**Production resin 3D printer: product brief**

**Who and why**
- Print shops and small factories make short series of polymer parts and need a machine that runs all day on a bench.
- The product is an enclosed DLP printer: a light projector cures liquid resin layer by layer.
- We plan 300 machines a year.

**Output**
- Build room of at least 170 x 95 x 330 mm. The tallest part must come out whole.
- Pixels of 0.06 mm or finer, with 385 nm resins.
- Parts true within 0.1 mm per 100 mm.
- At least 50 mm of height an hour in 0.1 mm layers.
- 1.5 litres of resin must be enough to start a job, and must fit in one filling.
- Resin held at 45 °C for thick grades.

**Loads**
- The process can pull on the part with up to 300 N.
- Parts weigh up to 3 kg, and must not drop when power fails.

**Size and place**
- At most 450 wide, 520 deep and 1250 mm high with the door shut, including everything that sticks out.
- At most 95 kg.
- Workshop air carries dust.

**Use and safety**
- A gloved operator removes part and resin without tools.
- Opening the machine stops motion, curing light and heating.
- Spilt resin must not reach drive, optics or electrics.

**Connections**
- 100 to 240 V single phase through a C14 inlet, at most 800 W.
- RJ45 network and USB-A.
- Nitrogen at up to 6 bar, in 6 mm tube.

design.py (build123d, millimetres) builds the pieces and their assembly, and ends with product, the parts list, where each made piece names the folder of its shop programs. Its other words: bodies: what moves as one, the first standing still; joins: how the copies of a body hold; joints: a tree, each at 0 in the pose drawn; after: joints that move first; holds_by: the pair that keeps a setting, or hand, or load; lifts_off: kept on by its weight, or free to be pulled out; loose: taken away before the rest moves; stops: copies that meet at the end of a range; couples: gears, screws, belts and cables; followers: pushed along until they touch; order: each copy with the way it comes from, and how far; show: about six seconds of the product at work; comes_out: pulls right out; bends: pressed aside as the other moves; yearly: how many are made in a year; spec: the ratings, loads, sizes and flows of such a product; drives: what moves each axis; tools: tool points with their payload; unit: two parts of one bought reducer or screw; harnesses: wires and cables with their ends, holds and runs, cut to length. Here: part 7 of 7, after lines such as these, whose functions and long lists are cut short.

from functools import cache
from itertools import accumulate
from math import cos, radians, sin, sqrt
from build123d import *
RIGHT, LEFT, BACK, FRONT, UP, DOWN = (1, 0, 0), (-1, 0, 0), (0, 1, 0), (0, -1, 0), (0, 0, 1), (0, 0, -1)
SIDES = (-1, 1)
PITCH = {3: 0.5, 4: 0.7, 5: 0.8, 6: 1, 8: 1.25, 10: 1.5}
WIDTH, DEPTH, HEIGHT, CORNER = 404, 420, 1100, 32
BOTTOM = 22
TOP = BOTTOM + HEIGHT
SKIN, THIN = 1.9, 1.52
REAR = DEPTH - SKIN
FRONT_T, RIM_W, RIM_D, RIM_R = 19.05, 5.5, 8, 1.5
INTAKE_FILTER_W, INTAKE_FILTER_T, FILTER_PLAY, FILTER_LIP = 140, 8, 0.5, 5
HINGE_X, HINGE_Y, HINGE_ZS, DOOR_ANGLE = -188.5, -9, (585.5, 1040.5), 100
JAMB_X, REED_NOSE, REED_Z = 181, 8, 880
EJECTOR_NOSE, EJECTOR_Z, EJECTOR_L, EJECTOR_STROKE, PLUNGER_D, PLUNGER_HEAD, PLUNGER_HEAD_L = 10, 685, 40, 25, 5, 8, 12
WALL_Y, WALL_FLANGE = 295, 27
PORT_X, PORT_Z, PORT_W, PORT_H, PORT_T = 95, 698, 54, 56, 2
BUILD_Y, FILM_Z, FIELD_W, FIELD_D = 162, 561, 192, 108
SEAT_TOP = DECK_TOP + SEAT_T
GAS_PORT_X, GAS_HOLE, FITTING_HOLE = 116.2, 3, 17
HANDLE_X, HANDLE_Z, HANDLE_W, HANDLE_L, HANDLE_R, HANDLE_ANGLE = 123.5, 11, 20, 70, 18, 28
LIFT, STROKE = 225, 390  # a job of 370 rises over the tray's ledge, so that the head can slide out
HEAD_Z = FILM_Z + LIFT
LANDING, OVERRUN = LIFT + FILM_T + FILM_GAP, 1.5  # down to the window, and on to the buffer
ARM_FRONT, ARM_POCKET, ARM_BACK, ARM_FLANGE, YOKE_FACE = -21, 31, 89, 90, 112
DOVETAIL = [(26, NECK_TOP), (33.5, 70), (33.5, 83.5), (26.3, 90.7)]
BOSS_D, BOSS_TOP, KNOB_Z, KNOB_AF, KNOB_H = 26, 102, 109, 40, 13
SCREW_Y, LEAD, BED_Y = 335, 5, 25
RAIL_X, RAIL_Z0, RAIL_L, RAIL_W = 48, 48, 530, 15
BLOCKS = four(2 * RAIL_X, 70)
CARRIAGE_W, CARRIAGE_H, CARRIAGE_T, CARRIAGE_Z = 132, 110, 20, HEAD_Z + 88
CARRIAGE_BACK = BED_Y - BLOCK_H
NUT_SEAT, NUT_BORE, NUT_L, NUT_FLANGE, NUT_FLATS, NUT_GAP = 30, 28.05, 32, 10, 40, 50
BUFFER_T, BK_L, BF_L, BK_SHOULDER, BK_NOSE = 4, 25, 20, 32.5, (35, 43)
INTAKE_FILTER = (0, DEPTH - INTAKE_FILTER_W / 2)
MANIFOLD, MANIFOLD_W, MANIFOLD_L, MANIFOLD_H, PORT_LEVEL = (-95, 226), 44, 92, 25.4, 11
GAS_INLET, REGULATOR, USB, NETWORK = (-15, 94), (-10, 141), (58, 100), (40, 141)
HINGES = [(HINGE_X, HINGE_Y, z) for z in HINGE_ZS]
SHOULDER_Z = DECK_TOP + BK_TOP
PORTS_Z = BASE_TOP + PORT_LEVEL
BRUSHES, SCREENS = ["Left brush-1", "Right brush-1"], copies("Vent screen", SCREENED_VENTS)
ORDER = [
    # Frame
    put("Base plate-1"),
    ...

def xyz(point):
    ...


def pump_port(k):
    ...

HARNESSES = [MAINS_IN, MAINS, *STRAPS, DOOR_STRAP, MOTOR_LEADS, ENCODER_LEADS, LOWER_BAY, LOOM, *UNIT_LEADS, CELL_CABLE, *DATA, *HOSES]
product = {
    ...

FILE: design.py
    "joints": [
        {"name": "lift", "type": "slide", "on": "frame", "moves": "carriage", "at": [0, SCREW_Y, CARRIAGE_Z], "axis": UP, "range": [-LANDING, STROKE - LIFT]},
        {"name": "z screw", "type": "hinge", "on": "frame", "moves": "screw", "at": [0, SCREW_Y, SHOULDER_Z], "axis": UP},
        {"name": "door", "type": "hinge", "on": "frame", "moves": "door", "at": HINGES[0], "axis": DOWN, "range": [0, DOOR_ANGLE], "holds_by": ["Hinge washer-1", "Hinge leaf-1"]},
        {"name": "filter", "type": "slide", "on": "frame", "moves": "filter", "at": [*INTAKE_FILTER, BOTTOM + SKIN], "axis": BACK, "range": [0, INTAKE_FILTER_W], "comes_out": True},
        {"name": "ejector", "type": "slide", "on": "frame", "moves": "plunger", "at": [JAMB_X, FRONT_T, EJECTOR_Z], "axis": FRONT, "range": [-1, EJECTOR_STROKE]},
        {"name": "knob", "type": "screw", "on": "carriage", "moves": "knob", "at": [0, BUILD_Y, HEAD_Z + KNOB_Z], "axis": UP, "pitch": PITCH[8], "range": [0, 3600], "comes_out": True},
        {"name": "head", "type": "slide", "on": "carriage", "moves": "head", "at": [0, BUILD_Y, HEAD_Z + DOVETAIL[1][1]], "axis": FRONT, "range": [0, ARM_POCKET - ARM_FRONT],
         "comes_out": True, "after": {"lift": STROKE - LIFT, "knob": 360}, "holds_by": ["Knob stud-1", "Head neck-1"]},
        {"name": "part", "type": "slide", "on": "head", "moves": "part", "at": [0, BUILD_Y, HEAD_Z], "axis": FRONT, "range": [0, 650], "loose": True,
         "after": {"lift": STROKE - LIFT, "door": DOOR_ANGLE}},  # it sticks to the build plate, and is scraped off
        {"name": "tray", "type": "slide", "on": "frame", "moves": "tray", "at": [0, BUILD_Y, SEAT_TOP], "axis": UP, "range": [0, 5], "lifts_off": True,
         "after": {"lift": STROKE - LIFT}},  # so far its pins guide it, then it is carried out by hand; during a job its magnets hold it down
        *[{"name": f"{side} handle", "type": "hinge", "on": "tray", "moves": f"{side} handle", "at": [s * HANDLE_X, BUILD_Y, FILM_Z + HANDLE_Z], "axis": [0, -s, 0],
           "range": [0, HANDLE_ANGLE], "holds_by": "hand"} for side, s in zip(("left", "right"), SIDES)],
    ],

    "stops": [
        {"joint": "lift", "at": -LANDING, "between": ["Build plate-1", "Window-1"]},  # the film lies between; without a head, Buffer-1 stops the carriage
        {"joint": "lift", "at": STROKE - LIFT, "between": ["Carriage-1", "Top buffer-1"]},
        {"joint": "door", "at": 0, "between": ["Door keeper-1", "Catch magnet-1"]},
        {"joint": "door", "at": DOOR_ANGLE, "between": ["Hinge leaf-1", "Hinge fork-1"]},
        *[{"joint": "ejector", "at": v, "between": ["Ejector plunger-1", "Door ejector-1"]} for v in (-1, EJECTOR_STROKE)],
        {"joint": "filter", "at": 0, "between": ["Intake filter-1", "Rear panel-1"]},
        {"joint": "knob", "at": 0, "between": ["Knob stud-1", "Head neck-1"]},
        {"joint": "head", "at": 0, "between": ["Head neck-1", "Arm-1"]},
        {"joint": "tray", "at": 0, "between": ["Tray lower-1", "Tray seat-1"]},
        *[{"joint": f"{side} handle", "at": a, "between": [f"Tray handle-{k}", "Tray lower-1"]} for k, side in ((1, "left"), (2, "right")) for a in (0, HANDLE_ANGLE)],
    ],
    "followers": [{"joint": "ejector", "between": ["Ejector plunger-1", "Door frame-1"], "toward": 1}],
    "bends": [
        ["Film-1", "Build plate-1"],
        *[[name, finger] for k, name in enumerate(BRUSHES, 1) for finger in ("Yoke-1", f"Yoke screw-{k}", f"Yoke screw-{k + 2}")],  # the screws lie inside the fingers
    ],
    "couples": [{"follows": "z screw", "drive": "lift", "ratio": -360 / LEAD, "between": ["Ball screw-1", "Ball nut-1"], "unit": True}],
    # 1.2 N m on a lead of 5 at 0.9 gives 1350 N at rest, and 1000 N at 300 rpm.
    "drives": [{"joint": "lift", "by": ["Z motor case-1", "Z motor shaft-1"], "rated": 1000, "peak": 1350, "speed": 25, "brake": True}],
    "tools": [{"on": "Build plate-1", "at": [0, BUILD_Y, HEAD_Z], "payload_kg": 3}],
    "order": ORDER,
    "harnesses": HARNESSES,
    "show": [
        {"light": True, "seconds": 0.3},
        {"move": {"lift": 14}, "seconds": 0.4},
        {"move": {"lift": 1}, "seconds": 0.4},
        {"move": {"lift": 15}, "seconds": 0.4},
        {"move": {"lift": 2}, "seconds": 0.4},
        {"move": {"lift": STROKE - LIFT}, "seconds": 1.5},
        {"move": {"door": DOOR_ANGLE}, "seconds": 1.2},
        {"move": {"knob": 360}, "seconds": 0.5},
        {"move": {"head": 45}, "seconds": 0.6},
        {"move": {"left handle": HANDLE_ANGLE, "right handle": HANDLE_ANGLE}, "seconds": 0.5},
    ],
    "spec": {
        "size": [WIDTH, 470, TOP],
        "grams": 82000,
        "volts": 230,
        "watts": 700,
        "work": [{"drive": "lift", "by": "motor", "out": "lift", "travel": 370, "newtons": 300, "rated": 1000}],
        "loads": [{"on": "Build plate-1", "newtons": 300, "way": DOWN, "at": [0, BUILD_Y, HEAD_Z]}],
        "hot": {"Heater-1": 90},
        "flows": [  # the second is a vacuum, which draws air from under the film back to the pump
            *[{"of": "air", "bar": bar, "in": xyz(pump_port(k)[1] + Vector(FRONT) * 3), "out": [GAS_PORT_X, BUILD_Y, SEAT_TOP - 2.5], "bore": 1.5} for k, bar in enumerate((0.02, 0.5))],
            {"of": "nitrogen", "bar": 6, "in": [GAS_INLET[0], REAR + 5, GAS_INLET[1]], "out": [-PORT_X, WALL_Y - 9, PORT_Z - 14], "bore": 1.5},
        ],
        "mates": [
            ["Deck-1", "NEMA 23 mount"],
            ["Column-1", "rail bed 15"],
            ["Column-1", "BK 12 base", [0, SCREW_Y + BED_Y, SHOULDER_Z - BK_L / 2], FRONT],
            ["Carriage-1", "square block 15 table", [RAIL_X, SCREW_Y + CARRIAGE_BACK, CARRIAGE_Z + BLOCKS[0][1]], BACK],
            ["Carriage-1", "nut housing 16", [0, SCREW_Y, CARRIAGE_Z + NUT_SEAT], UP],
            ["Window platform-1", "G1/8 port"],
            ["Manifold-1", "G1/8 port", [MANIFOLD[0] - MANIFOLD_W / 2, MANIFOLD[1], PORTS_Z], LEFT],
            ["Gas inlet-1", "push-in 6", [GAS_INLET[0], REAR + 8, GAS_INLET[1]], BACK],
        ],
    },
}
